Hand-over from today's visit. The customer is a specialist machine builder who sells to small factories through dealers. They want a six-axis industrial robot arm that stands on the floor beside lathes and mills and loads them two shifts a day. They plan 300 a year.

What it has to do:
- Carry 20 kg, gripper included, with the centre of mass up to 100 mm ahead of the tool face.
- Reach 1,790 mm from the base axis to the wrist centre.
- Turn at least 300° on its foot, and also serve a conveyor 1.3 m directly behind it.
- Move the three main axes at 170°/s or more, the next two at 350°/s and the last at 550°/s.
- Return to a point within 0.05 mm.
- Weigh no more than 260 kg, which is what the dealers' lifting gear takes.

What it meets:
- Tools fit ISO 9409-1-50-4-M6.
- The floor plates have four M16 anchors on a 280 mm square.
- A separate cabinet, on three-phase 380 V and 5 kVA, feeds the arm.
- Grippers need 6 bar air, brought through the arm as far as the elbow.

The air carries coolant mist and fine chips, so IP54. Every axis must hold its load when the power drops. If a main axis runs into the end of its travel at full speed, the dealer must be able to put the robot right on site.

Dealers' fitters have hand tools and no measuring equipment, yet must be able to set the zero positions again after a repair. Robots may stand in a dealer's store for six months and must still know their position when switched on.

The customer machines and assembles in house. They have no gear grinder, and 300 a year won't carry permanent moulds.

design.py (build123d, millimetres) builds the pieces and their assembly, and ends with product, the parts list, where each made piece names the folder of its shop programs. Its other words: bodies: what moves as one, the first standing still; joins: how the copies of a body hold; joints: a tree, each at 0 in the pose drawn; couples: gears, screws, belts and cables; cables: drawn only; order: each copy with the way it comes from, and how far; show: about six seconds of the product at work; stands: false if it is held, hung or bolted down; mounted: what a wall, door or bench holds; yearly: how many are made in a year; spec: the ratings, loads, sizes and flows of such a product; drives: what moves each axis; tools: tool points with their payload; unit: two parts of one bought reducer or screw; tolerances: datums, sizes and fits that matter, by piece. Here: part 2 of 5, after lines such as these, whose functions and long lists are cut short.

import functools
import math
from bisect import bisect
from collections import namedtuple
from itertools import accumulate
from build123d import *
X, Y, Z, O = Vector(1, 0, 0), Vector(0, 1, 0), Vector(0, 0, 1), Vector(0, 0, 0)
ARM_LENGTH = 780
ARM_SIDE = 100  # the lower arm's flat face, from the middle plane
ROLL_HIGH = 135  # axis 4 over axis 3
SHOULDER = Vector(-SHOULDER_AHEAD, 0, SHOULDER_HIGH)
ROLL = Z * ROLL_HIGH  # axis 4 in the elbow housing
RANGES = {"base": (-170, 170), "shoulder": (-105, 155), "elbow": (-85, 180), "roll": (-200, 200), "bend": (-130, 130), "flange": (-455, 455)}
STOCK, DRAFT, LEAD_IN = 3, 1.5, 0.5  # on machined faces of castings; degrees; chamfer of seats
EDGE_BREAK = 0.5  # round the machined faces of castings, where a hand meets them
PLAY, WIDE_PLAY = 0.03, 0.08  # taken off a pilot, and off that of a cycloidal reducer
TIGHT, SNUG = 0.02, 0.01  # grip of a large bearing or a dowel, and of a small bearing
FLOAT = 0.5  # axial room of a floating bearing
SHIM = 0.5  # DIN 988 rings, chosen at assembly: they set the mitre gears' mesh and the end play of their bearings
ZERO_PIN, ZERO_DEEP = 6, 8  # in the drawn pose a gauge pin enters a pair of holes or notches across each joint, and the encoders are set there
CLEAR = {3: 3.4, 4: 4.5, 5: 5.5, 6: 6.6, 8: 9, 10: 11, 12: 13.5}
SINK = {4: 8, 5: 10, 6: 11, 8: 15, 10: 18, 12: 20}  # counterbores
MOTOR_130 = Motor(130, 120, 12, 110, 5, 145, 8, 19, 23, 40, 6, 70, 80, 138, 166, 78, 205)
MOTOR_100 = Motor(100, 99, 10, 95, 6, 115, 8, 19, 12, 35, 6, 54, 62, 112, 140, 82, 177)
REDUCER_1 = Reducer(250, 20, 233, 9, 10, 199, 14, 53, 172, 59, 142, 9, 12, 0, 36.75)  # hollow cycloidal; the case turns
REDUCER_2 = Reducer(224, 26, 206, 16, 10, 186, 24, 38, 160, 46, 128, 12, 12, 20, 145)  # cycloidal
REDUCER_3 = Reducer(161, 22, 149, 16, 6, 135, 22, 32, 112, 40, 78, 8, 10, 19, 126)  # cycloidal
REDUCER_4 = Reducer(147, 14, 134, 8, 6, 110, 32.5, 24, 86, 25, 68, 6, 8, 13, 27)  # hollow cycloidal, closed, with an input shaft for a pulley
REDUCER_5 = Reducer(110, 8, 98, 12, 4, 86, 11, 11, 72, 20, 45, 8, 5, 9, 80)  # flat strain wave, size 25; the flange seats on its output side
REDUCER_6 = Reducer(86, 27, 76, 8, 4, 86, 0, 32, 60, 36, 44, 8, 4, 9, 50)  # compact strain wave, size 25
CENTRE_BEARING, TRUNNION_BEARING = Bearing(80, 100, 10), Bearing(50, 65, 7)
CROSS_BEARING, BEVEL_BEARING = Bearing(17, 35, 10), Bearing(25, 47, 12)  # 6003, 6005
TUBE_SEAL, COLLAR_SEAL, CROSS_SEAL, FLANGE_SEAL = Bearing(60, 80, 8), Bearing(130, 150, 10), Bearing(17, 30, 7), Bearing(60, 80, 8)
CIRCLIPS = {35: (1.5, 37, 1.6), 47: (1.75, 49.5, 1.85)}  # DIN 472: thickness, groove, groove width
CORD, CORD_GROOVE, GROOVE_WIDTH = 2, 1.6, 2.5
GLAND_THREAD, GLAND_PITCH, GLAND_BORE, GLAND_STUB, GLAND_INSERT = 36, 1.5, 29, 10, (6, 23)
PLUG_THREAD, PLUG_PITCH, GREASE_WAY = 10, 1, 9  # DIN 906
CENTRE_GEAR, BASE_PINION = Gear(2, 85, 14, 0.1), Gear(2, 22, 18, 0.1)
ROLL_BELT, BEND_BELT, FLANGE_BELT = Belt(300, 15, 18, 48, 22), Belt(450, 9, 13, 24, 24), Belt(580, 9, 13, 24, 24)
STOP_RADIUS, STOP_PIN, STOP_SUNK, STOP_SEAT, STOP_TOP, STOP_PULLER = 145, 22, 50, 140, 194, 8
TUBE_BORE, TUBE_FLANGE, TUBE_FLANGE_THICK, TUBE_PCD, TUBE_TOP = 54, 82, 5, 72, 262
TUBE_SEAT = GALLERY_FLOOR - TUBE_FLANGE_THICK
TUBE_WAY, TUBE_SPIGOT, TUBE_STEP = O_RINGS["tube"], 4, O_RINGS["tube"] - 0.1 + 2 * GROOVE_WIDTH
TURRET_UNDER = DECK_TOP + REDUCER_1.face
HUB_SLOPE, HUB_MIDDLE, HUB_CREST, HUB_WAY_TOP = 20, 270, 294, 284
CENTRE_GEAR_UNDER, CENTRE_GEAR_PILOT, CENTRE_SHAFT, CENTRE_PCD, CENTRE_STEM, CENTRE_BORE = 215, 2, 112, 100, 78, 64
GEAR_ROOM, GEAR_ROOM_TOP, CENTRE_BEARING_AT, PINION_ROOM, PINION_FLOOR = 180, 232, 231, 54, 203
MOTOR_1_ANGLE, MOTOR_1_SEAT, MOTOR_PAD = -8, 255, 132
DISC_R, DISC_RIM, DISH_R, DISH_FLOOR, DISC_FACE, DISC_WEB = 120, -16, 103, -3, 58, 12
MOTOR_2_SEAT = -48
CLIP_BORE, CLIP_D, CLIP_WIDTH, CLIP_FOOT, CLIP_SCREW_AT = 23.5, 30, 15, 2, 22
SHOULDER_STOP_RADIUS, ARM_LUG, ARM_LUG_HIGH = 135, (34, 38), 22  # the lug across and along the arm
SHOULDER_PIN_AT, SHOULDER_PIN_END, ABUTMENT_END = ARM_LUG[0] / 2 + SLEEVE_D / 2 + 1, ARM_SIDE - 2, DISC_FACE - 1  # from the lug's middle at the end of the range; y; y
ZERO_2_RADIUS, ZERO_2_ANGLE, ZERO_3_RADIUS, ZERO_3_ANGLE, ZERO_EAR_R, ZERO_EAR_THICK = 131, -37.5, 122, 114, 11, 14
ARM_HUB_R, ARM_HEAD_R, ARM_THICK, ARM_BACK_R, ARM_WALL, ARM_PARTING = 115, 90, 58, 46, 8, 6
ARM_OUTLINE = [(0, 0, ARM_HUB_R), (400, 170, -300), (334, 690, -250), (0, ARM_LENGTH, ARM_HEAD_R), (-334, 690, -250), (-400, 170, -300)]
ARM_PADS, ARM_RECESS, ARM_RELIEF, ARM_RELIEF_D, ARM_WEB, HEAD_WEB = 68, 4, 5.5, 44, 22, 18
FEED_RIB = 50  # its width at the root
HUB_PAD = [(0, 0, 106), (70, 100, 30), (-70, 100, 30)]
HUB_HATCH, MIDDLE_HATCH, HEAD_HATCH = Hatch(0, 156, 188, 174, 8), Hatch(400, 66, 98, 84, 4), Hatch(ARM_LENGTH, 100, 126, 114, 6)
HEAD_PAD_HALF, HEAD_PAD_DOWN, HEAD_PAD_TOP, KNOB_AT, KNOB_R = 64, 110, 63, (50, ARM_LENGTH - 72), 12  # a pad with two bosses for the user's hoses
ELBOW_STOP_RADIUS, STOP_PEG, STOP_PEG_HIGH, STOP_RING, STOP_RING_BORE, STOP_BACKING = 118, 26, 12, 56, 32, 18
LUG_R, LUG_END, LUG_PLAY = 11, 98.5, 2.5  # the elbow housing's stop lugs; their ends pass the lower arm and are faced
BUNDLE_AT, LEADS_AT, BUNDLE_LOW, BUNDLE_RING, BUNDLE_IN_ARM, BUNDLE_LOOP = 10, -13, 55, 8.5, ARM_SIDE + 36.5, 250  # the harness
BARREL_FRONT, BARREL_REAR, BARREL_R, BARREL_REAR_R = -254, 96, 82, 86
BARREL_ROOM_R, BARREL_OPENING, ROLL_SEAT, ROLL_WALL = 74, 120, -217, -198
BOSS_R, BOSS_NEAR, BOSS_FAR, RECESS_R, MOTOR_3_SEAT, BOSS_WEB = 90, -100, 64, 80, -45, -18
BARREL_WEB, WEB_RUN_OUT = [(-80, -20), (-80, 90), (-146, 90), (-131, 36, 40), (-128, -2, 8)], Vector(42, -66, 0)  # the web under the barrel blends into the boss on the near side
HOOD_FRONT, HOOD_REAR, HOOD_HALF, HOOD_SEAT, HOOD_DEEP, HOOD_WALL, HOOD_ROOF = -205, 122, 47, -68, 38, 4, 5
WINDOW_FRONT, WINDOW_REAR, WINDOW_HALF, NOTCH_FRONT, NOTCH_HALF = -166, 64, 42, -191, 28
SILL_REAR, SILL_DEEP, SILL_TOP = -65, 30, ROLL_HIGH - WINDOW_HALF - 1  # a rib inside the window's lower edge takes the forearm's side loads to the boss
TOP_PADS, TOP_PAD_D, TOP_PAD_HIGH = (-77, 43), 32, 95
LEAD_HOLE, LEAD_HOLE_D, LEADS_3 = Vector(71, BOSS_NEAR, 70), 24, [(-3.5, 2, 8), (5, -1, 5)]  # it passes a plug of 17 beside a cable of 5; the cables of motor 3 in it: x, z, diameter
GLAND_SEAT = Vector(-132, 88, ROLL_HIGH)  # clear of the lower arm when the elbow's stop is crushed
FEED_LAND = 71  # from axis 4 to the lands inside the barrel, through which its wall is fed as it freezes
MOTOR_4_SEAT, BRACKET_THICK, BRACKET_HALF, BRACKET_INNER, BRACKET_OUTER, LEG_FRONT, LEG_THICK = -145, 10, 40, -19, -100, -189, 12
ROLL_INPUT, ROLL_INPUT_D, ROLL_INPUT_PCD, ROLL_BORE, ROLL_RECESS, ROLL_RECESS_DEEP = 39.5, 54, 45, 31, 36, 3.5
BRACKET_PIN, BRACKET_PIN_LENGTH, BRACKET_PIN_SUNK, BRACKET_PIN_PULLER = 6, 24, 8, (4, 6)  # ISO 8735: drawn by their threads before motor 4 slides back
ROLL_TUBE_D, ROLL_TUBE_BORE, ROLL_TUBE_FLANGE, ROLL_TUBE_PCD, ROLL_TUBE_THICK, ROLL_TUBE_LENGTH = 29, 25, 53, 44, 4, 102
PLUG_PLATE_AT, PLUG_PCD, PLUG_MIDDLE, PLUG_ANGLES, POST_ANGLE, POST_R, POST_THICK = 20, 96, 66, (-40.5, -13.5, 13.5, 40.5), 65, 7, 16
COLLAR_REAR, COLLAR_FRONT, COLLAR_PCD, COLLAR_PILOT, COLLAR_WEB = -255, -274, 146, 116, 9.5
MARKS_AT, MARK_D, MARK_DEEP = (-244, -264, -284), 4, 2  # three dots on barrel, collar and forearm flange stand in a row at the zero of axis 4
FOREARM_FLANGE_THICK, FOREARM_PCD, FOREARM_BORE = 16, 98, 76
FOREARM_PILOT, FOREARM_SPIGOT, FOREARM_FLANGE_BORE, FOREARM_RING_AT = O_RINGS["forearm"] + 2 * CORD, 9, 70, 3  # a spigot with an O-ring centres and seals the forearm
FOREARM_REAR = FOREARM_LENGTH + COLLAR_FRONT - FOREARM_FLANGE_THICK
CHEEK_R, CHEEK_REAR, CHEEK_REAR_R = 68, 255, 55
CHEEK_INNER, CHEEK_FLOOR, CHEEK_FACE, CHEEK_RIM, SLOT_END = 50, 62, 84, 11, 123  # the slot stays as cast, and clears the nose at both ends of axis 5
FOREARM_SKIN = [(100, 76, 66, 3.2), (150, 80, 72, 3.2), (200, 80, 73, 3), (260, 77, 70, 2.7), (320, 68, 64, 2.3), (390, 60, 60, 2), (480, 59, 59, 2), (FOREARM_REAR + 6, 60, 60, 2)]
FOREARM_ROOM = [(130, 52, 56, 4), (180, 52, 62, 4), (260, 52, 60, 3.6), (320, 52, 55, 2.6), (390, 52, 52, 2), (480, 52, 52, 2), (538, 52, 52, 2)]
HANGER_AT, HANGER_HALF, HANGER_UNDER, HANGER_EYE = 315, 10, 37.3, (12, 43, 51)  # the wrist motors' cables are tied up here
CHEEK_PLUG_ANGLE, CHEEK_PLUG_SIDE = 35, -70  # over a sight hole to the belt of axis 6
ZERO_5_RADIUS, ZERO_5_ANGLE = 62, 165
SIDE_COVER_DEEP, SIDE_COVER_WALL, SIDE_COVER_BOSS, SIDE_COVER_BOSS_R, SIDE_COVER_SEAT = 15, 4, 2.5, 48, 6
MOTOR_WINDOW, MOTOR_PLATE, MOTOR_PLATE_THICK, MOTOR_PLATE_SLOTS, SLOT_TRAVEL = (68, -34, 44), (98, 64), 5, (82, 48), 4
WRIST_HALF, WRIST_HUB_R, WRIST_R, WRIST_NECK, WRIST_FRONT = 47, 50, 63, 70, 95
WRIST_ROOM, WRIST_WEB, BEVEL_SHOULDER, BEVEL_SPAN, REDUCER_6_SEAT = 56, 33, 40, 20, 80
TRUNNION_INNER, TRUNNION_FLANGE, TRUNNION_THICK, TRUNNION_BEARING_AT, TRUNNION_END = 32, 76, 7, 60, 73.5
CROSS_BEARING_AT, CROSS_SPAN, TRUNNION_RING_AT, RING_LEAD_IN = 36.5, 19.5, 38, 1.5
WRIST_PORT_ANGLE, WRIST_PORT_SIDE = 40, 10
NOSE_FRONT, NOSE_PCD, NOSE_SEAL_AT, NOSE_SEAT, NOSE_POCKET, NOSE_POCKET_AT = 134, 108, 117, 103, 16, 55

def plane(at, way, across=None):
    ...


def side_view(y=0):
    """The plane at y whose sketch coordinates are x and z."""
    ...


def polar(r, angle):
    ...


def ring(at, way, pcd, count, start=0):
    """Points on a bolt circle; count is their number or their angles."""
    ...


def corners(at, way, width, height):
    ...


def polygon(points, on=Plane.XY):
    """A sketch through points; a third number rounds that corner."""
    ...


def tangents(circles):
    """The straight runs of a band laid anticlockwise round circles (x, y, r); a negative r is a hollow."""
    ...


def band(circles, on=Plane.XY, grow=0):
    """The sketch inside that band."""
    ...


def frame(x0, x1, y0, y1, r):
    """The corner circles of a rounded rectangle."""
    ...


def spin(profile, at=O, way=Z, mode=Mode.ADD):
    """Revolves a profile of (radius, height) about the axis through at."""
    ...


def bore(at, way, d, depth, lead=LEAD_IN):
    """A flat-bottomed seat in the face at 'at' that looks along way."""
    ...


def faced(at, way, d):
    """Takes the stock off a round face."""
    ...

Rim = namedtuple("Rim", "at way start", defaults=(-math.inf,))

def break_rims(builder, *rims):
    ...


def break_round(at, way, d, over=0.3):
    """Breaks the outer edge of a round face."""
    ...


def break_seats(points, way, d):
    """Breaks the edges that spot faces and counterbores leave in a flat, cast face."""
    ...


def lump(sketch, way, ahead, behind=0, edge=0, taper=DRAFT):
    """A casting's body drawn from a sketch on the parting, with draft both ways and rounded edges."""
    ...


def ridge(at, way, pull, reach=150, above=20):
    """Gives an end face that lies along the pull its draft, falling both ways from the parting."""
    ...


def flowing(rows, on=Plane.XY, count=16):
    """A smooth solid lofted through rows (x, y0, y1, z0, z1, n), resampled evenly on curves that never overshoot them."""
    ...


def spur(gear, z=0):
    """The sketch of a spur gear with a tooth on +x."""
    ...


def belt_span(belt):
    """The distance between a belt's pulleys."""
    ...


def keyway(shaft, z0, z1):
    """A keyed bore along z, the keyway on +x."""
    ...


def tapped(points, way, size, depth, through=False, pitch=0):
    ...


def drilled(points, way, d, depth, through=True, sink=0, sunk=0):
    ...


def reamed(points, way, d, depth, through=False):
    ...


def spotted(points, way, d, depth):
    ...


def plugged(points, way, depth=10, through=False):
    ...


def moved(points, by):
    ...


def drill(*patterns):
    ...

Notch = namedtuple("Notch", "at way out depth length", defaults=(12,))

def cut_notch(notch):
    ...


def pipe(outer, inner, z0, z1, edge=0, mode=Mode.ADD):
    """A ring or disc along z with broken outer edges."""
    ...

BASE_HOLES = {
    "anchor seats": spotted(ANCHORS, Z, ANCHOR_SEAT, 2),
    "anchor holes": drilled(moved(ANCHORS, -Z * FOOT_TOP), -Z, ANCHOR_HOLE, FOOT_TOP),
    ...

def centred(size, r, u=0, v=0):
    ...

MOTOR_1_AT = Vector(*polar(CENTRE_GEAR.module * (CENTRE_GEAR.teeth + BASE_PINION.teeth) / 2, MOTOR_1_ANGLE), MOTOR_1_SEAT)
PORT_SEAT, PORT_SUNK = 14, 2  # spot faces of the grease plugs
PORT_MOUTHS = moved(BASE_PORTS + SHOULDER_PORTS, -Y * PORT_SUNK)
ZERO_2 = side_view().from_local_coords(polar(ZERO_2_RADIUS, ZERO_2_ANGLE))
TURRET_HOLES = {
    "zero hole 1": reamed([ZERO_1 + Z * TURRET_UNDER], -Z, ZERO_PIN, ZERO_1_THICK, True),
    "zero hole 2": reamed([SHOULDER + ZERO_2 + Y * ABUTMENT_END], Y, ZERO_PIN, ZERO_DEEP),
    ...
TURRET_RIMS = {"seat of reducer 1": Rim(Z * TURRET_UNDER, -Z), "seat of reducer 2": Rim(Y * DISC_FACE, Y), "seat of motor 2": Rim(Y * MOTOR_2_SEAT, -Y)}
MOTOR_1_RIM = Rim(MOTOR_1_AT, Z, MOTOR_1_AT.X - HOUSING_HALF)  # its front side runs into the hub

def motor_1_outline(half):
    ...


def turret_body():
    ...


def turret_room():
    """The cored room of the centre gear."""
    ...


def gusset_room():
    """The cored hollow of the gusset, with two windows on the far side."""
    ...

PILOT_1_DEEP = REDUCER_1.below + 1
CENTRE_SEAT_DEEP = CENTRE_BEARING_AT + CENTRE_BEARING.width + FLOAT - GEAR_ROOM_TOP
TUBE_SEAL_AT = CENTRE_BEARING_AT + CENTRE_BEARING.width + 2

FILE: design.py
def make_turret():
    under_rim = Plane.XY.offset(MOTOR_1_SEAT - EDGE_BREAK)
    with BuildPart() as pad_chamfer:
        extrude(band(motor_1_face(), under_rim), 2 * EDGE_BREAK)
        add(lump(polygon(motor_1_outline(MOTOR_PAD / 2), under_rim), Z, 2 * EDGE_BREAK, taper=45), mode=Mode.SUBTRACT)
        split(bisect_by=Plane.YZ.offset(MOTOR_1_RIM.start - EDGE_BREAK))
    with BuildPart() as turret:
        add(turret_body())
        add(turret_room(), mode=Mode.SUBTRACT)
        add(gusset_room(), mode=Mode.SUBTRACT)
        faced(Z * TURRET_UNDER, -Z, REDUCER_1.flange + 8)
        bore(Z * TURRET_UNDER, -Z, REDUCER_1.body, PILOT_1_DEEP)
        bore(Z * TURRET_UNDER, -Z, GEAR_ROOM, GEAR_ROOM_TOP - TURRET_UNDER, 0)
        bore(Z * GEAR_ROOM_TOP, -Z, CENTRE_BEARING.outer, CENTRE_SEAT_DEEP)
        bore(Z * GEAR_ROOM_TOP, -Z, CENTRE_BEARING.outer - 6, TUBE_SEAL_AT - GEAR_ROOM_TOP, 0)
        bore(Z * TUBE_SEAL_AT, -Z, TUBE_SEAL.outer, TUBE_SEAL.width)
        bore(Z * TUBE_SEAL_AT, -Z, TUBE_SEAL.bore + 4, HUB_WAY_TOP - TUBE_SEAL_AT, 0)
        extrude(band(motor_1_face(), Plane.XY.offset(MOTOR_1_SEAT)), 20, mode=Mode.SUBTRACT)
        bore(MOTOR_1_AT, Z, MOTOR_130.pilot, MOTOR_130.spigot + 1)
        bore(MOTOR_1_AT, Z, PINION_ROOM, MOTOR_1_SEAT - PINION_FLOOR, 0)
        faced(SHOULDER + Y * DISC_FACE, Y, 2 * DISC_R - 1)
        bore(SHOULDER + Y * DISC_FACE, Y, REDUCER_2.body, REDUCER_2.below + 2)
        faced(SHOULDER + Y * MOTOR_2_SEAT, -Y, 190)
        bore(SHOULDER + Y * MOTOR_2_SEAT, -Y, MOTOR_130.pilot, DISC_WEB - MOTOR_2_SEAT + 1)
        break_rims(turret, TURRET_RIMS["seat of motor 2"])
        add(pad_chamfer.part, mode=Mode.SUBTRACT)
        break_round(Z * TURRET_UNDER, -Z, REDUCER_1.flange + 4)
        break_round(SHOULDER + Y * DISC_FACE, Y, 2 * DISC_R - 4)
        break_seats(PORT_MOUTHS, -Y, PORT_SEAT)
        drill(*TURRET_HOLES.values())
    return turret.part


def motor_1_face():
    x, y, half = MOTOR_1_AT.X, MOTOR_1_AT.Y, MOTOR_PAD / 2 + 1.5
    return frame(x - half, x + half + 4, y - half - 4, y + half + 4, 11)


# ================================================================ lower arm
def arm_screws(reducer, z, towards, y):
    """The output's bolt circle, less the hole on the side where the cables pass."""
    return ring(Vector(0, y, z), Y, reducer.out_pcd, reducer.out_count, towards)[1:]


def hatch_screws(hatch):
    return ring(Vector(0, ARM_PADS, hatch.at), Y, hatch.pcd, hatch.count, 180 / hatch.count)


ARM_STOPS = [Z * SHOULDER_STOP_RADIUS, Z * (ARM_LENGTH - ELBOW_STOP_RADIUS)]
ZERO_3 = side_view().from_local_coords(polar(ZERO_3_RADIUS, ZERO_3_ANGLE))
ARM_CLIP_SEAT = Vector(CLIP_SCREW_AT, BUNDLE_IN_ARM - ARM_SIDE - CLIP_D / 2, MIDDLE_HATCH.at)
KNOBS = [Vector(side * KNOB_AT[0], ARM_PADS, KNOB_AT[1]) for side in (-1, 1)]
ARM_PORTS = [Vector(0, web + 2, z) for web, z in ((ARM_WEB, 0), (HEAD_WEB, ARM_LENGTH))]
ARM_HOLES = {
    "hub screw holes": drilled(arm_screws(REDUCER_2, 0, -90, ARM_RECESS), -Y, CLEAR[REDUCER_2.out_screw], ARM_WEB - ARM_RECESS),
    "head screw holes": drilled(arm_screws(REDUCER_3, ARM_LENGTH, 90, ARM_RECESS), -Y, CLEAR[REDUCER_3.out_screw], HEAD_WEB - ARM_RECESS),
    "hub screw seats": spotted(arm_screws(REDUCER_2, 0, -90, ARM_WEB + 2), Y, SINK[REDUCER_2.out_screw] + 2, 2),
    "head screw seats": spotted(arm_screws(REDUCER_3, ARM_LENGTH, 90, HEAD_WEB + 2), Y, SINK[REDUCER_3.out_screw], 2),
    "grease ports": plugged(ARM_PORTS, Y, ARM_WEB - ARM_RELIEF + 2, True),
    "zero holes": reamed([ZERO_2, Z * ARM_LENGTH + ZERO_3], -Y, ZERO_PIN, ZERO_EAR_THICK, True),
    "clip thread": tapped([ARM_CLIP_SEAT], Y, 6, 12),
    "boss threads": tapped(KNOBS, Y, 6, 9),
    "cover threads": tapped([p for hatch in (HUB_HATCH, MIDDLE_HATCH, HEAD_HATCH) for p in hatch_screws(hatch)], Y, 5, 10),
}
ARM_RIM, PEG_RIM = Rim(Y * ARM_PADS, Y), Rim(ARM_STOPS[1] - Y * STOP_PEG_HIGH, -Y)


@functools.cache
def arm_body():
    outline, top = band(ARM_OUTLINE, side_view(ARM_PARTING)), ARM_PADS + STOCK
    with BuildPart() as body:
        add(lump(outline, Y, ARM_THICK - ARM_PARTING, edge=ARM_BACK_R, taper=2))
        add(lump(outline, -Y, ARM_PARTING, edge=5, taper=2))
        add(lump(band(HUB_PAD, side_view(ARM_PARTING + 4)), Y, top - ARM_PARTING - 4, taper=8))
        for hatch in (MIDDLE_HATCH, HEAD_HATCH):
            spin([(0, 20), (hatch.cover / 2 + 8, 20), (hatch.cover / 2, top), (0, top)], Z * hatch.at, Y)
        add(lump(band(frame(-HEAD_PAD_HALF - 4, HEAD_PAD_HALF + 4, ARM_LENGTH - HEAD_PAD_DOWN - 4, ARM_LENGTH, 18), side_view(30)), Y, HEAD_PAD_TOP - 30, edge=4, taper=6))
        for knob in KNOBS:
            spin([(0, HEAD_PAD_TOP - 8), (KNOB_R + 1, HEAD_PAD_TOP - 8), (KNOB_R, top), (0, top)], knob - Y * ARM_PADS, Y)
        add(lump(band(centred(ARM_LUG, 4, 0, SHOULDER_STOP_RADIUS), side_view(2)), -Y, ARM_LUG_HIGH + 2, edge=2, taper=1))  # stop lug of the shoulder
        spin([(0, -2), (STOP_PEG / 2 + STOCK + 0.5, -2), (STOP_PEG / 2 + STOCK, STOP_PEG_HIGH + STOCK, 1), (0, STOP_PEG_HIGH + STOCK)], ARM_STOPS[1], -Y)  # stop peg of the elbow
        for z, out, root in ((0, ZERO_2, ARM_HUB_R), (ARM_LENGTH, ZERO_3, ARM_HEAD_R)):  # ears of the zero holes
            foot = out.normalized() * (root - 16)
            add(lump(band([(out.X, z + out.Z, ZERO_EAR_R), (foot.X, z + foot.Z, 2 * ZERO_EAR_R)], side_view(ARM_PARTING)), Y, ZERO_EAR_THICK - ARM_PARTING, ARM_PARTING, 2, 2))
        for z in (0, ARM_LENGTH):  # relief round the grease port
            spin([(0, 0), (ARM_RELIEF_D / 2 + 2, 0), (ARM_RELIEF_D / 2, ARM_RELIEF), (0, ARM_RELIEF)], Z * z, Y, Mode.SUBTRACT)
    return body.part


@functools.cache
def arm_room():
    """The cored inside, with its three hatches."""
    with BuildPart() as room:
        add(lump(band(ARM_OUTLINE, side_view(ARM_WALL), -ARM_WALL), Y, ARM_THICK - 2 * ARM_WALL, edge=ARM_BACK_R - ARM_WALL, taper=2))
        for hatch in (HUB_HATCH, MIDDLE_HATCH, HEAD_HATCH):
            spin([(0, 14), (hatch.opening / 2, 14), (hatch.opening / 2, ARM_PADS + STOCK), (0, ARM_PADS + STOCK)], Z * hatch.at, Y)
        for z, r, web in ((0, ARM_HUB_R, ARM_WEB), (ARM_LENGTH, ARM_HEAD_R, HEAD_WEB)):  # the webs that the reducers are bolted to
            spin([(0, 0), (r + 12, 0), (r - 4, web + 2), (0, web + 2)], Z * z, Y, Mode.SUBTRACT)
        for stop in ARM_STOPS:  # the wall is thicker behind lug and peg
            spin([(0, 0), (42, 0), (22, STOP_BACKING), (0, STOP_BACKING)], stop, Y, Mode.SUBTRACT)
        add(lump(band([(0, z, FEED_RIB / 2) for z in (ARM_STOPS[1].Z, ARM_LENGTH)], side_view()), Y, HEAD_WEB + 2, taper=20), mode=Mode.SUBTRACT)  # a rib feeds the peg from the head's web
        spin([(0, 0), (14, 0), (10, ARM_CLIP_SEAT.Y), (0, ARM_CLIP_SEAT.Y)], ARM_CLIP_SEAT - Y * ARM_CLIP_SEAT.Y, Y, Mode.SUBTRACT)
    return room.part


def make_lower_arm():
    with BuildPart() as arm:
        add(arm_body())
        add(arm_room(), mode=Mode.SUBTRACT)
        split(bisect_by=side_view(ARM_PADS))
        bore(O, -Y, REDUCER_2.output, ARM_RECESS)
        bore(Z * ARM_LENGTH, -Y, REDUCER_3.output, ARM_RECESS)
        faced(PEG_RIM.at, -Y, STOP_RING)
        spin([(STOP_PEG / 2, 0), (STOP_RING / 2, 0), (STOP_RING / 2, STOP_PEG_HIGH), (STOP_PEG / 2, STOP_PEG_HIGH)], ARM_STOPS[1], -Y, Mode.SUBTRACT)  # the peg is milled for its sleeve
        break_rims(arm, ARM_RIM, PEG_RIM)
        drill(*ARM_HOLES.values())
    return arm.part


# ================================================================ elbow housing
MOTOR_4_AT = ROLL + Vector(MOTOR_4_SEAT, -belt_span(ROLL_BELT), 0)
HOOD_SCREWS = [ROLL + Vector(x, HOOD_SEAT, z) for x in (HOOD_FRONT + 8, BARREL_REAR - 18) for z in (-38, 38)]
LEG_SCREWS, LEG_PINS = ([ROLL + Vector(x, HOOD_SEAT, z) for z in (-34, 34)] for x in (LEG_FRONT + 6, LEG_FRONT + 16))
REAR_SCREWS = ring(ROLL + X * BARREL_REAR, X, 148, (0, 65, 130, 230, 295))
WRIST_LINKS, POSTS = (ring(ROLL + X * PLUG_PLATE_AT, X, PLUG_PCD, [PLUG_MIDDLE + a for a in angles]) for angles in (PLUG_ANGLES, (-POST_ANGLE, POST_ANGLE)))
ELBOW_PORTS = [Vector(x, MOTOR_3_SEAT, 0) for x in (-60, 60)]
ELBOW_HOLES = {
    "reducer 3 threads": tapped(ring(Y * BOSS_FAR, Y, REDUCER_3.pcd, REDUCER_3.count), Y, REDUCER_3.screw, 15),
    "motor 3 threads": tapped(ring(Y * MOTOR_3_SEAT, -Y, MOTOR_100.pcd, 4, 45), -Y, MOTOR_100.screw, 17),
    "grease ways": drilled(ELBOW_PORTS, -Y, GREASE_WAY, BOSS_WEB - MOTOR_3_SEAT + 5, False),
    "port threads": plugged(ELBOW_PORTS, -Y),
    "zero hole": reamed([ZERO_3 + Y * LUG_END], Y, ZERO_PIN, ZERO_DEEP),
    "lead hole": drilled([LEAD_HOLE], -Y, LEAD_HOLE_D, 84, False),
    "hood threads": tapped(HOOD_SCREWS, -Y, 5, 10),
    "bracket threads": tapped(LEG_SCREWS, -Y, 6, 10),
    "bracket pin holes": reamed(LEG_PINS, -Y, BRACKET_PIN - TIGHT, BRACKET_PIN_SUNK + 1),
    "reducer 4 threads": tapped(ring(ROLL + X * ROLL_SEAT, -X, REDUCER_4.pcd, REDUCER_4.count, 22.5), -X, REDUCER_4.screw, 13),
    "rear cover threads": tapped(REAR_SCREWS, X, 5, 9),
    "plug plate threads": tapped(POSTS, X, 5, 10),
    "pad threads": tapped([ROLL + Vector(x, 0, TOP_PAD_HIGH) for x in TOP_PADS], Z, 8, 12),
    "zero mark": drilled([ROLL + Vector(MARKS_AT[0], -BARREL_R - 0.5, 0)], -Y, MARK_D, MARK_DEEP + 0.5, False),
    "gland thread": tapped([GLAND_SEAT], Y, GLAND_THREAD, 18, True, GLAND_PITCH),
}
BOSS_TOP = ROLL_HIGH - HOOD_HALF - 1
MOTOR_3_STEP = MOTOR_100.pilot + 2 * CORD_GROOVE  # holds an O-ring round the motor's spigot, under its flange
BARREL_NOTCH = Notch(ROLL + Vector(BARREL_FRONT, BARREL_R, 0), -X, Y, ZERO_DEEP)
ELBOW_RIMS = {"front": Rim(X * BARREL_FRONT, -X), "rear": Rim(X * BARREL_REAR, X), "pads": Rim(ROLL + Z * TOP_PAD_HIGH, Z), "seat of the gland": Rim(GLAND_SEAT, Y), "lugs": Rim(Y * LUG_END, Y)}
LUG_BEYOND = math.degrees((STOP_RING / 2 + LUG_R + LUG_PLAY) / ELBOW_STOP_RADIUS)  # so that the ring just clears a lug at the end of the range
# The stop lugs: the end that the ring meets, and the way from there to the other, as (x, z)
ELBOW_LUGS = [(polar(ELBOW_STOP_RADIUS, 270 + end + side * LUG_BEYOND), tail) for end, side, tail in zip(RANGES["elbow"], (-1, 1), ((2, 28), (-28, -1)))]


def hood_face():
    return frame(HOOD_FRONT - 4, BARREL_REAR + 20, BOSS_TOP, ROLL_HIGH + HOOD_HALF + 20, 11)


def motor_window():
    return frame(WINDOW_FRONT, WINDOW_REAR, ROLL_HIGH - WINDOW_HALF, ROLL_HIGH + WINDOW_HALF, 6.5)


def pulley_notch():
    return frame(NOTCH_FRONT, WINDOW_FRONT + 20, ROLL_HIGH - NOTCH_HALF, ROLL_HIGH + NOTCH_HALF, 6.5)


@functools.cache
def elbow_body():
    with BuildPart() as barrel:
        spin([(0, BARREL_FRONT - 8), (BARREL_R, BARREL_FRONT - 8), (BARREL_REAR_R, BARREL_REAR + 8), (0, BARREL_REAR + 8)], ROLL, X)
        ridge(ROLL + X * (BARREL_FRONT - STOCK - 1), -X, Y)
        ridge(ROLL + X * (BARREL_REAR + STOCK + 1), X, Y)
    with BuildPart() as pads:
        for x in TOP_PADS:
            spin([(0, 70), (TOP_PAD_D / 2 + 2, 70), (TOP_PAD_D / 2 - 1, TOP_PAD_HIGH + 6), (0, TOP_PAD_HIGH + 6)], ROLL + X * x)
        ridge(ROLL + Z * (TOP_PAD_HIGH + STOCK), Z, Y)
    with BuildPart() as body:
        add(barrel.part)
        add(pads.part)
        outline = band([(0, 0, BOSS_R + 2), (BOSS_R - 5, BOSS_TOP + 2, 8), (-BOSS_R - 18, BOSS_TOP + 2, 8)], side_view())
        add(lump(outline, Y, BOSS_FAR + STOCK, -BOSS_NEAR, 2, 1))
        add(lump(polygon(BARREL_WEB, side_view()), Y, BOSS_FAR + 2, edge=4))
        extrude(polygon(BARREL_WEB, side_view()), WEB_RUN_OUT.length, dir=WEB_RUN_OUT.normalized())
        for (x, z), (dx, dz) in ELBOW_LUGS:
            add(lump(band([(x, z, LUG_R + 2), (x + dx, z + dz, LUG_R + 2)], side_view(10)), Y, LUG_END + STOCK - 10, edge=1.5, taper=1.2))
        spin([(0, 60), (27, 60), (25, GLAND_SEAT.Y + STOCK), (0, GLAND_SEAT.Y + STOCK)], Vector(GLAND_SEAT.X, 0, GLAND_SEAT.Z), Y)
        pilot, case = MOTOR_100.pilot / 2 - STOCK, REDUCER_3.body / 2 - STOCK
        spin([(0, BOSS_NEAR - 1), (RECESS_R, BOSS_NEAR - 1), (RECESS_R - 2, MOTOR_3_SEAT - STOCK), (pilot, MOTOR_3_SEAT - STOCK), (pilot - 1, BOSS_WEB), (0, BOSS_WEB)], O, Y, Mode.SUBTRACT)
        spin([(0, 0), (case - 3, 0), (case, BOSS_FAR + STOCK + 1), (0, BOSS_FAR + STOCK + 1)], O, Y, Mode.SUBTRACT)
    return body.part


@functools.cache
def elbow_room():
    """The cored barrel."""
    front, seat = COLLAR_SEAL.outer / 2 - STOCK, REDUCER_4.body / 2 - STOCK
    with BuildPart() as room:
        spin([(0, BARREL_FRONT - STOCK - 1), (front, BARREL_FRONT - STOCK - 1), (front, ROLL_SEAT - STOCK), (seat, ROLL_SEAT - STOCK), (seat, ROLL_WALL), (BARREL_ROOM_R, ROLL_WALL, 5),
              (BARREL_ROOM_R + 3, BARREL_REAR - 15, 5), (BARREL_OPENING / 2, BARREL_REAR - 15), (BARREL_OPENING / 2, BARREL_REAR + STOCK + 1), (0, BARREL_REAR + STOCK + 1)], ROLL, X)
        spin([(0, -90), (RECESS_R + 8, -90), (RECESS_R + 8, 90), (0, 90)], O, Y, Mode.SUBTRACT)  # wall to the elbow drive
        extrude(band(frame(ROLL_WALL - 4, BARREL_REAR - 10, ROLL_HIGH - 60, ROLL_HIGH + 60, 4), side_view(HOOD_SEAT + 8)), 30, dir=-Y, mode=Mode.SUBTRACT)  # land under the hood
        for x0, x1 in ((ROLL_WALL - 4, WINDOW_FRONT), (WINDOW_REAR + 4, BARREL_REAR - 10)):  # bosses for the screws of hood and bracket
            for z in (-1, 1):
                extrude(band(frame(x0, x1, ROLL_HIGH + z * 44 - 15, ROLL_HIGH + z * 44 + 15, 4), side_view(HOOD_SEAT + 16)), 30, dir=-Y, mode=Mode.SUBTRACT)
        extrude(band(frame(ROLL_WALL - 4, SILL_REAR, ROLL_HIGH - BARREL_R, SILL_TOP, 4), side_view(HOOD_SEAT)), SILL_DEEP, dir=Y, mode=Mode.SUBTRACT)  # sill of the window
        for way in (Y, Z):  # feed lands along the far side and the top
            with Locations(plane(ROLL + X * ROLL_WALL + way * FEED_LAND, way, X)):
                Box(BARREL_REAR - 15 - ROLL_WALL, BARREL_R, BARREL_R - FEED_LAND, align=(Align.MIN, Align.CENTER, Align.MIN), mode=Mode.SUBTRACT)
        for post in POSTS:  # they carry the plug plate
            root = post + (post - ROLL - X * PLUG_PLATE_AT).normalized() * 34
            extrude(band([(post.Y, post.Z, POST_R), (root.Y, root.Z, POST_R + 3)], Plane.YZ.offset(PLUG_PLATE_AT)), -POST_THICK, mode=Mode.SUBTRACT)
        for x in TOP_PADS:
            spin([(0, 66), (10, 66), (14, 80), (0, 80)], ROLL + X * x, Z, Mode.SUBTRACT)
    return room.part


@functools.cache
def elbow_grease_room():
    """The cored room behind motor 3."""
    with BuildPart() as room:
        spin([(0, BOSS_WEB), (REDUCER_3.body / 2 - STOCK - 3, BOSS_WEB, 4), (REDUCER_3.body / 2 - STOCK - 3, 0), (0, 0)], O, Y)
    return room.part

def make_elbow_housing():
    with BuildPart() as elbow:
        add(elbow_body())
        add(elbow_room(), mode=Mode.SUBTRACT)
        add(elbow_grease_room(), mode=Mode.SUBTRACT)
        split(bisect_by=Plane.YZ.offset(BARREL_FRONT))
        split(bisect_by=Plane.YZ.offset(BARREL_REAR), keep=Keep.BOTTOM)
        split(bisect_by=Plane.XY.offset(ROLL_HIGH + TOP_PAD_HIGH), keep=Keep.BOTTOM)
        split(bisect_by=side_view(LUG_END))
        bore(Y * (BOSS_FAR + 20), Y, REDUCER_3.flange + 5, 20, 0)
        bore(Y * BOSS_FAR, Y, REDUCER_3.body, REDUCER_3.below + 2)
        faced(GLAND_SEAT, Y, 56)
        bore(Y * (MOTOR_3_SEAT - STOCK), -Y, 2 * RECESS_R - 10, STOCK, 0)
        bore(Y * MOTOR_3_SEAT, -Y, MOTOR_3_STEP, GROOVE_WIDTH)
        bore(Y * MOTOR_3_SEAT, -Y, MOTOR_100.pilot, BOSS_WEB - MOTOR_3_SEAT + 1, 0)
        extrude(band(hood_face(), side_view(HOOD_SEAT)), 40, dir=-Y, mode=Mode.SUBTRACT)
        for opening in (motor_window(), pulley_notch()):
            extrude(band(opening, side_view(HOOD_SEAT)), 18, dir=Y, mode=Mode.SUBTRACT)
        bore(ROLL + X * BARREL_FRONT, -X, COLLAR_SEAL.outer, ROLL_SEAT - BARREL_FRONT)
        bore(ROLL + X * ROLL_SEAT, -X, REDUCER_4.body, REDUCER_4.below + 2)
        break_rims(elbow, *ELBOW_RIMS.values())
        cut_notch(BARREL_NOTCH)
        drill(*ELBOW_HOLES.values())
    return elbow.part


# The hood stands on z = 0, open side down; x as in the elbow housing.
HOOD_HOLES = {"screw holes": drilled([Vector(p.X, p.Z - ROLL_HIGH, HOOD_DEEP) for p in HOOD_SCREWS], Z, CLEAR[5], HOOD_DEEP, sink=SINK[5], sunk=6)}


HOOD_OUTLINE = frame(HOOD_FRONT, HOOD_REAR, -HOOD_HALF, HOOD_HALF, 7)
COVER_RIM = Rim(O, -Z)  # of the hood and the side covers


def hood_body():
    return lump(band(HOOD_OUTLINE, Plane.XY.offset(-STOCK)), Z, HOOD_DEEP + STOCK, edge=2.5, taper=1)


def hood_room():
    """The cored inside, less the bosses of the screws."""
    with BuildPart() as room:
        add(lump(band(HOOD_OUTLINE, Plane.XY.offset(-STOCK), -HOOD_WALL), Z, HOOD_DEEP - HOOD_ROOF + STOCK, edge=1.5, taper=1))
        for x, y, _ in HOOD_HOLES["screw holes"].points:
            boss = frame(x - (6 if x > 0 else 20), x + 6, *sorted((y - math.copysign(6, y), 2 * y)), 5)
            add(lump(band(boss, Plane.XY.offset(-STOCK)), Z, HOOD_DEEP + STOCK, taper=-1), mode=Mode.SUBTRACT)
    return room.part


def make_hood():
    with BuildPart() as hood:
        add(hood_body())
        add(hood_room(), mode=Mode.SUBTRACT)
        split(bisect_by=Plane.XY)
        break_rims(hood, COVER_RIM)
        break_seats(HOOD_HOLES["screw holes"].points, Z, SINK[5])
        drill(*HOOD_HOLES.values())
    return hood.part


# ================================================================ forearm
CHEEK = [(0, 0, CHEEK_R), (CHEEK_REAR, 0, CHEEK_REAR_R)]
BELT_SPANS = {1: belt_span(BEND_BELT), -1: belt_span(FLANGE_BELT)}  # far cheek: axis 5; near cheek: axis 6
ZERO_5 = side_view().from_local_coords(polar(ZERO_5_RADIUS, ZERO_5_ANGLE))
CHEEK_ZERO = {"zero hole": reamed([ZERO_5 + Y * CHEEK_FACE], Y, ZERO_PIN, CHEEK_FACE - CHEEK_INNER + 1, True)}  # under the far cover
SIGHT_WAY = (-X).rotate(Axis.Y, CHEEK_PLUG_ANGLE)
FOREARM_RIMS = {side: Rim(Y * side * CHEEK_FACE, Y * side) for side in (1, -1)}


def cover_screws(inside=CHEEK_RIM / 2):
    """Round the rim of a cheek, so far inside its edge, as (x, z)."""
    (a, b), _ = tangents([(x, z, r - inside) for x, z, r in CHEEK])
    row = [(a[0] + (b[0] - a[0]) * t, a[1] + (b[1] - a[1]) * t) for t in (0, 0.5, 1)]
    return [(inside - CHEEK_R, 0), *row, (CHEEK_REAR + CHEEK_REAR_R - inside, 0), *[(x, -z) for x, z in row[::-1]]]


def wrist_motor_window(side):
    length, low, high = MOTOR_WINDOW
    return frame(BELT_SPANS[side] - length / 2, BELT_SPANS[side] + length / 2, low, high, 7)


def cheek_holes(side):
    way = Y * side
    return {
        "ring threads": tapped(ring(way * CHEEK_FLOOR, way, REDUCER_5.pcd, REDUCER_5.count if side > 0 else 6), way, REDUCER_5.screw, 7.5),
        "motor plate threads": tapped(corners(way * CHEEK_FLOOR + X * BELT_SPANS[side], way, *MOTOR_PLATE_SLOTS), way, 4, 13),  # beside the motor room they run through the wall
        "cover threads": tapped([Vector(x, side * CHEEK_FACE, z) for x, z in cover_screws()], way, 4, 11),
    }


FOREARM_HOLES = {
    "flange threads": tapped(ring(X * FOREARM_REAR, X, FOREARM_PCD, 10, 18), X, 6, 14),
    "flange pin hole": reamed(ring(X * FOREARM_REAR, X, FOREARM_PCD, 1), X, 5 - TIGHT, 10),
    "sight hole": plugged([SIGHT_WAY * CHEEK_R + Y * CHEEK_PLUG_SIDE], SIGHT_WAY, CHEEK_RIM + 1, True),
}


@functools.cache
def forearm_body():
    with BuildPart() as cheeks:
        extrude(band(CHEEK, side_view()), CHEEK_FACE + 8, both=True)
        for side in (-1, 1):
            ridge(Y * side * (CHEEK_FACE + STOCK + 1), Y * side, Z, 330)
    with BuildPart() as body:
        add(flowing([(x, -w, w, -h, h, n) for x, w, h, n in FOREARM_SKIN]))
        ridge(X * (FOREARM_REAR + STOCK + 0.5), X, Z)
        add(cheeks.part)
        for way in (Z, -Z):  # the slot in which the wrist swings
            add(lump(band(frame(-120, SLOT_END, 0.5 - CHEEK_INNER, CHEEK_INNER - 0.5, 12)), way, 80, taper=-1), mode=Mode.SUBTRACT)
    return body.part


@functools.cache
def forearm_room():
    """The cored tube, motor room and belt pockets."""
    with BuildPart() as room:
        add(flowing([(x, -w, w, -h, h, n) for x, w, h, n in FOREARM_ROOM], count=12))
        spin([(0, FOREARM_ROOM[-1][0] - 10), (FOREARM_BORE / 2, FOREARM_ROOM[-1][0] - 10), (FOREARM_BORE / 2, FOREARM_REAR + 6), (0, FOREARM_REAR + 6)], O, X)
        for side in (-1, 1):
            extrude(band(CHEEK, side_view(side * (CHEEK_FLOOR + STOCK)), -CHEEK_RIM - STOCK), CHEEK_FACE - CHEEK_FLOOR + 2, dir=Y * side)
            extrude(band(wrist_motor_window(side), side_view(side * 36), -STOCK), CHEEK_FLOOR + STOCK + 1 - 36, dir=Y * side)
        extrude(band(frame(-HANGER_HALF, HANGER_HALF, HANGER_UNDER, 62, 3), Plane.YZ.offset(HANGER_AT)), HANGER_EYE[0], both=True, mode=Mode.SUBTRACT)
        extrude(band(frame(HANGER_AT - HANGER_EYE[0] / 2, HANGER_AT + HANGER_EYE[0] / 2, *HANGER_EYE[1:], 2), side_view()), HANGER_HALF + 1, both=True)
    return room.part


def make_forearm():
    with BuildPart() as forearm:
        add(forearm_body())
        add(forearm_room(), mode=Mode.SUBTRACT)
        split(bisect_by=Plane.YZ.offset(FOREARM_REAR), keep=Keep.BOTTOM)
        for side in (-1, 1):
            split(bisect_by=plane(Y * side * CHEEK_FACE, -Y * side))
            extrude(band(CHEEK, side_view(side * CHEEK_FLOOR), -CHEEK_RIM), 30, dir=Y * side, mode=Mode.SUBTRACT)
            extrude(band(wrist_motor_window(side), side_view(side * 36)), 30, dir=Y * side, mode=Mode.SUBTRACT)
            bore(Y * side * CHEEK_FLOOR, Y * side, REDUCER_5.body, CHEEK_FLOOR - CHEEK_INNER + 2)
            drill(*cheek_holes(side).values())
        bore(X * FOREARM_REAR, X, FOREARM_PILOT, FOREARM_SPIGOT + 1, RING_LEAD_IN)
        break_rims(forearm, *FOREARM_RIMS.values())
        drill(*FOREARM_HOLES.values(), *CHEEK_ZERO.values())
    return forearm.part


# A side cover stands on z = 0, open side down; x as in the forearm.
SIDE_COVER_HOLES = {"screw holes": drilled([Vector(x, y, SIDE_COVER_SEAT) for x, y in cover_screws()], Z, CLEAR[4], SIDE_COVER_SEAT)}
SIDE_COVER_NOTCHES = list(zip(cover_screws(-SINK[4]), cover_screws()))  # from outside to each screw


@functools.cache
def side_cover_body():
    top = SIDE_COVER_DEEP + SIDE_COVER_BOSS
    with BuildPart() as body:
        add(lump(band(CHEEK, Plane.XY.offset(-STOCK)), Z, SIDE_COVER_DEEP + STOCK, edge=8, taper=2))
        spin([(0, SIDE_COVER_DEEP - 1), (SIDE_COVER_BOSS_R + 2, SIDE_COVER_DEEP - 1), (SIDE_COVER_BOSS_R - 1, top, 2), (0, top)])
    return body.part


def side_cover_room():
    """The cored inside."""
    return lump(band(CHEEK, Plane.XY.offset(-STOCK), -CHEEK_RIM), Z, SIDE_COVER_DEEP - SIDE_COVER_WALL + STOCK, edge=4, taper=3)


def make_side_cover():
    with BuildPart() as cover:
        add(side_cover_body())
        add(side_cover_room(), mode=Mode.SUBTRACT)
        split(bisect_by=Plane.XY)
        with BuildSketch(Plane.XY.offset(SIDE_COVER_SEAT)):
            for outside, screw in SIDE_COVER_NOTCHES:
                SlotCenterPoint(outside, screw, SINK[4])
        extrude(amount=SIDE_COVER_DEEP, mode=Mode.SUBTRACT)
        break_rims(cover, COVER_RIM)
        drill(*SIDE_COVER_HOLES.values())
    return cover.part


# ================================================================ wrist body
WRIST_SEAT = CHEEK_FLOOR - REDUCER_5.face  # on the output of reducer 5
NOSE_ANGLES = (60, 120, 240, 300)
BEVEL_BEARING_END = BEVEL_SHOULDER + BEVEL_SPAN + BEVEL_BEARING.width
BEVEL_CLIP_AT = BEVEL_BEARING_END + SHIM
PORT_WAYS = [X.rotate(Axis.Y, side * WRIST_PORT_ANGLE) for side in (1, -1)]
WRIST_PORTS = {f"{name} port": plugged([Y * WRIST_PORT_SIDE + way * WRIST_HUB_R], way, WRIST_HUB_R - WRIST_ROOM / 2 + 1, True) for name, way in zip(("grease", "vent"), PORT_WAYS)}
WRIST_HOLES = {
    "output screw holes": drilled(ring(Y * WRIST_SEAT, Y, REDUCER_5.out_pcd, REDUCER_5.out_count, 22.5), Y, CLEAR[REDUCER_5.out_screw], WRIST_SEAT - WRIST_WEB),
    "trunnion threads": tapped(ring(-Y * WRIST_HALF, -Y, 66, 6, 30), -Y, 4, 11),
    "reducer 6 threads": tapped(ring(-X * REDUCER_6_SEAT, -X, REDUCER_6.pcd, REDUCER_6.count, 22.5), -X, REDUCER_6.screw, 10),
    "nose threads": tapped(ring(-X * WRIST_FRONT, -X, NOSE_PCD, NOSE_ANGLES), -X, 4, 10),
    "zero hole": reamed([ZERO_5 + Y * WRIST_HALF], Y, ZERO_PIN, ZERO_DEEP),
}


@functools.cache
def wrist_body_casting():
    half = WRIST_HALF + 2
    with BuildPart() as body:
        spin([(0, 10), (WRIST_HUB_R - 6, 10), (WRIST_HUB_R + 2, 45, 30), (WRIST_R, WRIST_NECK, 6), (WRIST_R, WRIST_FRONT + 8), (0, WRIST_FRONT + 8)], O, -X)
        ridge(-X * (WRIST_FRONT + STOCK + 0.5), -X, Y)
        for side in (-1, 1):
            split(bisect_by=plane(Y * side * half, -Y * side))
        spin([(0, -half), (WRIST_HUB_R - 1.5, -half), (WRIST_HUB_R, 0), (WRIST_HUB_R - 1.5, half), (0, half)], O, Y)
    return body.part


def wrist_room():
    """The cored ways of the two shafts."""
    across, along, front = WRIST_ROOM / 2 - STOCK, BEVEL_BEARING.outer / 2 - STOCK - 1.5, REDUCER_6.body / 2 - STOCK
    with BuildPart() as room:
        spin([(0, -WRIST_HALF - 2), (across, -WRIST_HALF - 2), (across, WRIST_WEB - STOCK, 3), (0, WRIST_WEB - STOCK)], O, Y)
        spin([(0, 0), (along, 0), (along, REDUCER_6_SEAT + STOCK), (front, REDUCER_6_SEAT + STOCK), (front, WRIST_FRONT + STOCK + 1), (0, WRIST_FRONT + STOCK + 1)], O, -X)
    return room.part


def make_wrist_body():
    _, groove, groove_width = CIRCLIPS[BEVEL_BEARING.outer]
    with BuildPart() as wrist:
        add(wrist_body_casting())
        add(wrist_room(), mode=Mode.SUBTRACT)
        split(bisect_by=Plane.YZ.offset(-WRIST_FRONT))
        for side in (-1, 1):
            split(bisect_by=plane(Y * side * WRIST_HALF, -Y * side))
        bore(Y * WRIST_HALF, Y, REDUCER_5.output, WRIST_HALF - WRIST_SEAT)
        bore(-Y * WRIST_HALF, -Y, WRIST_ROOM, WRIST_HALF + WRIST_WEB, RING_LEAD_IN)
        bore(-X * WRIST_FRONT, -X, REDUCER_6.body, WRIST_FRONT - REDUCER_6_SEAT)
        bore(-X * REDUCER_6_SEAT, -X, BEVEL_BEARING.outer, REDUCER_6_SEAT - BEVEL_SHOULDER)
        bore(-X * BEVEL_SHOULDER, -X, BEVEL_BEARING.outer - 3, BEVEL_SHOULDER - 14, 0)
        bore(-X * (BEVEL_CLIP_AT + groove_width), -X, groove, groove_width, 0)
        drill(*WRIST_HOLES.values(), *WRIST_PORTS.values())
    return wrist.part


# ================================================================ turned pieces, each along its own z
def turned(profile, holes=None, notch=None):
    with BuildPart() as part:
        spin(profile)
        if notch:
            cut_notch(notch)
        drill(*(holes or {}).values())
    return part.part


def rising(r, z, c=LEAD_IN):
    """Going up the outside: a chamfered corner where a face ends at the radius r."""
    return [(r - c, z), (r, z + c)]


def ending(r, z, c=LEAD_IN):
    """Going up the outside: a chamfered corner where the side of radius r ends in a face."""
    return [(r, z - c), (r - c, z)]


def entering(r, z, c=LEAD_IN):
    """Going down the inside: the chamfered mouth of a bore."""
    return [(r + c, z), (r, z - c)]


def leaving(r, z, c=LEAD_IN):
    """Going down the inside: the chamfered lower mouth of a bore."""
    return [(r, z + c), (r + c, z)]


# Stop pins: the foot on z = 0; the thread takes a puller
STOP_PIN_LENGTH, SHOULDER_PIN_LENGTH, STOP_PIN_FIT = STOP_TOP - STOP_SEAT + STOP_SUNK, SHOULDER_PIN_END - ABUTMENT_END + STOP_SUNK, STOP_PIN + 1.5 * TIGHT


def stop_pin(length):
    """Its profile and its holes."""
    return [(0, 0), *rising(STOP_PIN_FIT / 2, 0, 1), *ending(STOP_PIN_FIT / 2, length, 1), (0, length)], {"puller thread": tapped([Z * length], Z, STOP_PULLER, 12)}


def make_stop_pin():
    return turned(*stop_pin(STOP_PIN_LENGTH))


def make_shoulder_stop_pin():
    return turned(*stop_pin(SHOULDER_PIN_LENGTH))


CRUSH_RING_PROFILE = [*rising(STOP_RING / 2, 0), *ending(STOP_RING / 2, STOP_PEG_HIGH), *entering(STOP_RING_BORE / 2, STOP_PEG_HIGH), *leaving(STOP_RING_BORE / 2, 0)]


def make_crush_ring():
    return turned(CRUSH_RING_PROFILE)


# Base cable tube
BASE_TUBE_PROFILE = [*rising((TUBE_WAY - 0.1) / 2, -TUBE_SPIGOT), ((TUBE_WAY - 0.1) / 2, 0), *rising((TUBE_FLANGE - 0.1) / 2, 0), *ending((TUBE_FLANGE - 0.1) / 2, TUBE_FLANGE_THICK),
                     (TUBE_SEAL.bore / 2, TUBE_FLANGE_THICK), *ending(TUBE_SEAL.bore / 2, TUBE_TOP - TUBE_SEAT, 1), *entering(TUBE_BORE / 2, TUBE_TOP - TUBE_SEAT, 1), *leaving(TUBE_BORE / 2, -TUBE_SPIGOT, 0.8)]
BASE_TUBE_HOLES = {"screw holes": drilled(moved(BASE_HOLES["tube threads"].points, Z * (TUBE_FLANGE_THICK - TUBE_SEAT)), Z, CLEAR[4], TUBE_FLANGE_THICK)}


def make_base_cable_tube():
    return turned(BASE_TUBE_PROFILE, BASE_TUBE_HOLES)


def tip_radius(gear):
    return gear.module * (gear.teeth + 2) / 2


def cut_teeth(gear):
    with BuildSketch() as gaps:
        Circle(tip_radius(gear) + 2)
        add(spur(gear), mode=Mode.SUBTRACT)
    extrude(gaps.sketch, gear.width, dir=Z, mode=Mode.SUBTRACT)


# Centre gear
CENTRE_HUB = CENTRE_BEARING_AT - CENTRE_GEAR_UNDER
CENTRE_GEAR_PROFILE = [(tip_radius(CENTRE_GEAR), 0), (tip_radius(CENTRE_GEAR), CENTRE_GEAR.width), (CENTRE_BEARING.bore / 2 + 4, CENTRE_GEAR.width), (CENTRE_BEARING.bore / 2 + 2.5, CENTRE_HUB),
                       ((CENTRE_BEARING.bore + TIGHT) / 2, CENTRE_HUB), *ending((CENTRE_BEARING.bore + TIGHT) / 2, CENTRE_HUB + CENTRE_BEARING.width), *entering(CENTRE_BORE / 2, CENTRE_HUB + CENTRE_BEARING.width),
                       (CENTRE_BORE / 2, CENTRE_GEAR_PILOT), (CENTRE_SHAFT / 2, CENTRE_GEAR_PILOT), *leaving(CENTRE_SHAFT / 2, 0)]
CENTRE_GEAR_HOLES = {"screw holes": drilled(ring(Z * CENTRE_GEAR.width, Z, CENTRE_PCD, 6), Z, CLEAR[5], CENTRE_GEAR.width, sink=SINK[5], sunk=5.5)}


def make_centre_gear():
    with BuildPart() as gear:
        spin(CENTRE_GEAR_PROFILE)
        cut_teeth(CENTRE_GEAR)
        drill(*CENTRE_GEAR_HOLES.values())
    return gear.part


# Base pinion
BASE_PINION_PROFILE = [(tip_radius(BASE_PINION), 0), (tip_radius(BASE_PINION), BASE_PINION.width), *entering(MOTOR_130.shaft / 2, BASE_PINION.width), *leaving(MOTOR_130.shaft / 2, 0)]


def make_base_pinion():
    with BuildPart() as pinion:
        spin(BASE_PINION_PROFILE)
        cut_teeth(BASE_PINION)
        keyway(MOTOR_130.shaft, 0, BASE_PINION.width)
    return pinion.part


# Roll cable tube: its flange seats on z = 0, on the collar
ROLL_TUBE_PROFILE = [*rising((ROLL_TUBE_D - 0.1) / 2, ROLL_TUBE_THICK - ROLL_TUBE_LENGTH), ((ROLL_TUBE_D - 0.1) / 2, 0), (ROLL_TUBE_FLANGE / 2, 0), *ending(ROLL_TUBE_FLANGE / 2, ROLL_TUBE_THICK),
                     *entering(ROLL_TUBE_BORE / 2, ROLL_TUBE_THICK, 1.5), *leaving(ROLL_TUBE_BORE / 2, ROLL_TUBE_THICK - ROLL_TUBE_LENGTH)]
ROLL_TUBE_HOLES = {"screw holes": drilled(ring(Z * ROLL_TUBE_THICK, Z, ROLL_TUBE_PCD, 3, 30), Z, CLEAR[4], ROLL_TUBE_THICK)}


def make_roll_cable_tube():
    return turned(ROLL_TUBE_PROFILE, ROLL_TUBE_HOLES)


# Collar: z = 0 on the output of reducer 4
COLLAR_AT = ROLL_SEAT - REDUCER_4.face
COLLAR_STEP, COLLAR_FACE = COLLAR_AT - COLLAR_REAR, COLLAR_AT - COLLAR_FRONT
COLLAR_SPIGOT = LEAD_IN - ROLL_RECESS_DEEP
COLLAR_PROFILE = [*rising((ROLL_RECESS - PLAY) / 2, COLLAR_SPIGOT), ((ROLL_RECESS - PLAY) / 2, 0), *rising(COLLAR_SEAL.bore / 2, 0, 1.5), (COLLAR_SEAL.bore / 2, COLLAR_STEP), *rising(BARREL_R, COLLAR_STEP),
                  *ending(BARREL_R, COLLAR_FACE), *entering(COLLAR_PILOT / 2, COLLAR_FACE), (COLLAR_PILOT / 2, COLLAR_WEB), *entering(ROLL_TUBE_D / 2, COLLAR_WEB), *leaving(ROLL_TUBE_D / 2, COLLAR_SPIGOT)]
COLLAR_HOLES = {
    "screw holes": drilled(ring(Z * COLLAR_WEB, Z, REDUCER_4.out_pcd, REDUCER_4.out_count), Z, CLEAR[REDUCER_4.out_screw], COLLAR_WEB),
    "flange threads": tapped(ring(Z * COLLAR_FACE, Z, COLLAR_PCD, 6, 30), Z, 8, COLLAR_FACE - COLLAR_STEP, True),
    "pin hole": reamed(ring(Z * COLLAR_FACE, Z, COLLAR_PCD, 1), Z, 5 - TIGHT, 9),
    "zero mark": drilled([Vector(-BARREL_R, 0, COLLAR_AT - MARKS_AT[1])], -X, MARK_D, MARK_DEEP, False),
    "tube threads": tapped(moved(ROLL_TUBE_HOLES["screw holes"].points, Z * (COLLAR_WEB - ROLL_TUBE_THICK)), Z, 4, COLLAR_WEB, True),
}
COLLAR_NOTCH = Notch(Vector(BARREL_R, 0, COLLAR_FACE), Z, X, COLLAR_FACE - COLLAR_STEP + 0.5)


def make_collar():
    return turned(COLLAR_PROFILE, COLLAR_HOLES, COLLAR_NOTCH)


# Forearm flange: z = 0 on the collar, where it is set on flange sealant
FLANGE_SPIGOT, FLANGE_SUNK, FLANGE_FRONT = -4, 6, FOREARM_FLANGE_THICK + FOREARM_SPIGOT
FOREARM_RING_GROOVE = (FOREARM_PILOT / 2 - CORD_GROOVE, FOREARM_FLANGE_THICK + FOREARM_RING_AT, FOREARM_FLANGE_THICK + FOREARM_RING_AT + GROOVE_WIDTH)
FOREARM_FLANGE_PROFILE = [*rising((COLLAR_PILOT - PLAY) / 2, FLANGE_SPIGOT), ((COLLAR_PILOT - PLAY) / 2, 0), *rising(BARREL_R, 0), *ending(BARREL_R, FOREARM_FLANGE_THICK, 1),
                          ((FOREARM_PILOT - PLAY) / 2, FOREARM_FLANGE_THICK), *ending((FOREARM_PILOT - PLAY) / 2, FLANGE_FRONT), *entering(FOREARM_FLANGE_BORE / 2, FLANGE_FRONT), *leaving(FOREARM_FLANGE_BORE / 2, FLANGE_SPIGOT)]
FOREARM_FLANGE_HOLES = {
    "collar screw holes": drilled(moved(COLLAR_HOLES["flange threads"].points, Z * (FOREARM_FLANGE_THICK - COLLAR_FACE)), Z, CLEAR[8], FOREARM_FLANGE_THICK, sink=SINK[8] - 1, sunk=FLANGE_SUNK),
    "forearm pin hole": reamed([Vector(p.Y, -p.Z, FOREARM_FLANGE_THICK) for p in FOREARM_HOLES["flange pin hole"].points], Z, 5 + WIDE_PLAY, 8),  # its pin only clocks the forearm
    "forearm screw holes": drilled([Vector(p.Y, -p.Z, FLANGE_SPIGOT) for p in FOREARM_HOLES["flange threads"].points], -Z, CLEAR[6], FOREARM_FLANGE_THICK - FLANGE_SPIGOT, sink=SINK[6], sunk=7),
    "collar pin hole": reamed(ring(O, Z, COLLAR_PCD, 1), -Z, 5 + PLAY, 8),
    "zero mark": drilled([Vector(-BARREL_R, 0, COLLAR_FRONT - MARKS_AT[2])], -X, MARK_D, MARK_DEEP, False),
}


def make_forearm_flange():
    with BuildPart() as flange:
        spin(FOREARM_FLANGE_PROFILE)
        pipe(FOREARM_PILOT, 2 * FOREARM_RING_GROOVE[0], *FOREARM_RING_GROOVE[1:], mode=Mode.SUBTRACT)
        drill(*FOREARM_FLANGE_HOLES.values())
    return flange.part


# Trunnion, bearing ring and cross shaft: z is the distance from the wrist centre along axis 5
CROSS_BEARING_END = CROSS_BEARING_AT + CROSS_SPAN + CROSS_BEARING.width
CROSS_CLIP_AT = CROSS_BEARING_AT - SHIM
TRUNNION_GROOVE = (CIRCLIPS[CROSS_BEARING.outer][1] / 2, CROSS_CLIP_AT - CIRCLIPS[CROSS_BEARING.outer][2], CROSS_CLIP_AT)
TRUNNION_RING_GROOVE = (WRIST_ROOM / 2 - CORD_GROOVE, TRUNNION_RING_AT, TRUNNION_RING_AT + GROOVE_WIDTH)
TRUNNION_PROFILE = [*rising((WRIST_ROOM - PLAY) / 2, TRUNNION_INNER), ((WRIST_ROOM - PLAY) / 2, WRIST_HALF), *rising(TRUNNION_FLANGE / 2, WRIST_HALF), *ending(TRUNNION_FLANGE / 2, WRIST_HALF + TRUNNION_THICK),
                    (TRUNNION_BEARING.bore / 2 + 2, WRIST_HALF + TRUNNION_THICK), (TRUNNION_BEARING.bore / 2 + 2, TRUNNION_BEARING_AT), ((TRUNNION_BEARING.bore + TIGHT) / 2, TRUNNION_BEARING_AT),
                    *ending((TRUNNION_BEARING.bore + TIGHT) / 2, TRUNNION_END), *entering(CROSS_SEAL.outer / 2, TRUNNION_END), (CROSS_SEAL.outer / 2, CROSS_BEARING_END), (CROSS_BEARING.outer / 2, CROSS_BEARING_END),
                    *leaving(CROSS_BEARING.outer / 2, TRUNNION_INNER)]
TRUNNION_HOLES = {"screw holes": drilled([Vector(p.X, p.Z, WRIST_HALF + TRUNNION_THICK) for p in WRIST_HOLES["trunnion threads"].points], Z, CLEAR[4], TRUNNION_THICK)}


def make_trunnion():
    with BuildPart() as trunnion:
        spin(TRUNNION_PROFILE)
        pipe(2 * TRUNNION_GROOVE[0], 0, *TRUNNION_GROOVE[1:], mode=Mode.SUBTRACT)
        pipe(WRIST_ROOM, 2 * TRUNNION_RING_GROOVE[0], *TRUNNION_RING_GROOVE[1:], mode=Mode.SUBTRACT)
        drill(*TRUNNION_HOLES.values())
    return trunnion.part


RING_FACE, RING_SHOULDER = CHEEK_FLOOR + REDUCER_5.thick, TRUNNION_BEARING_AT + TRUNNION_BEARING.width + FLOAT
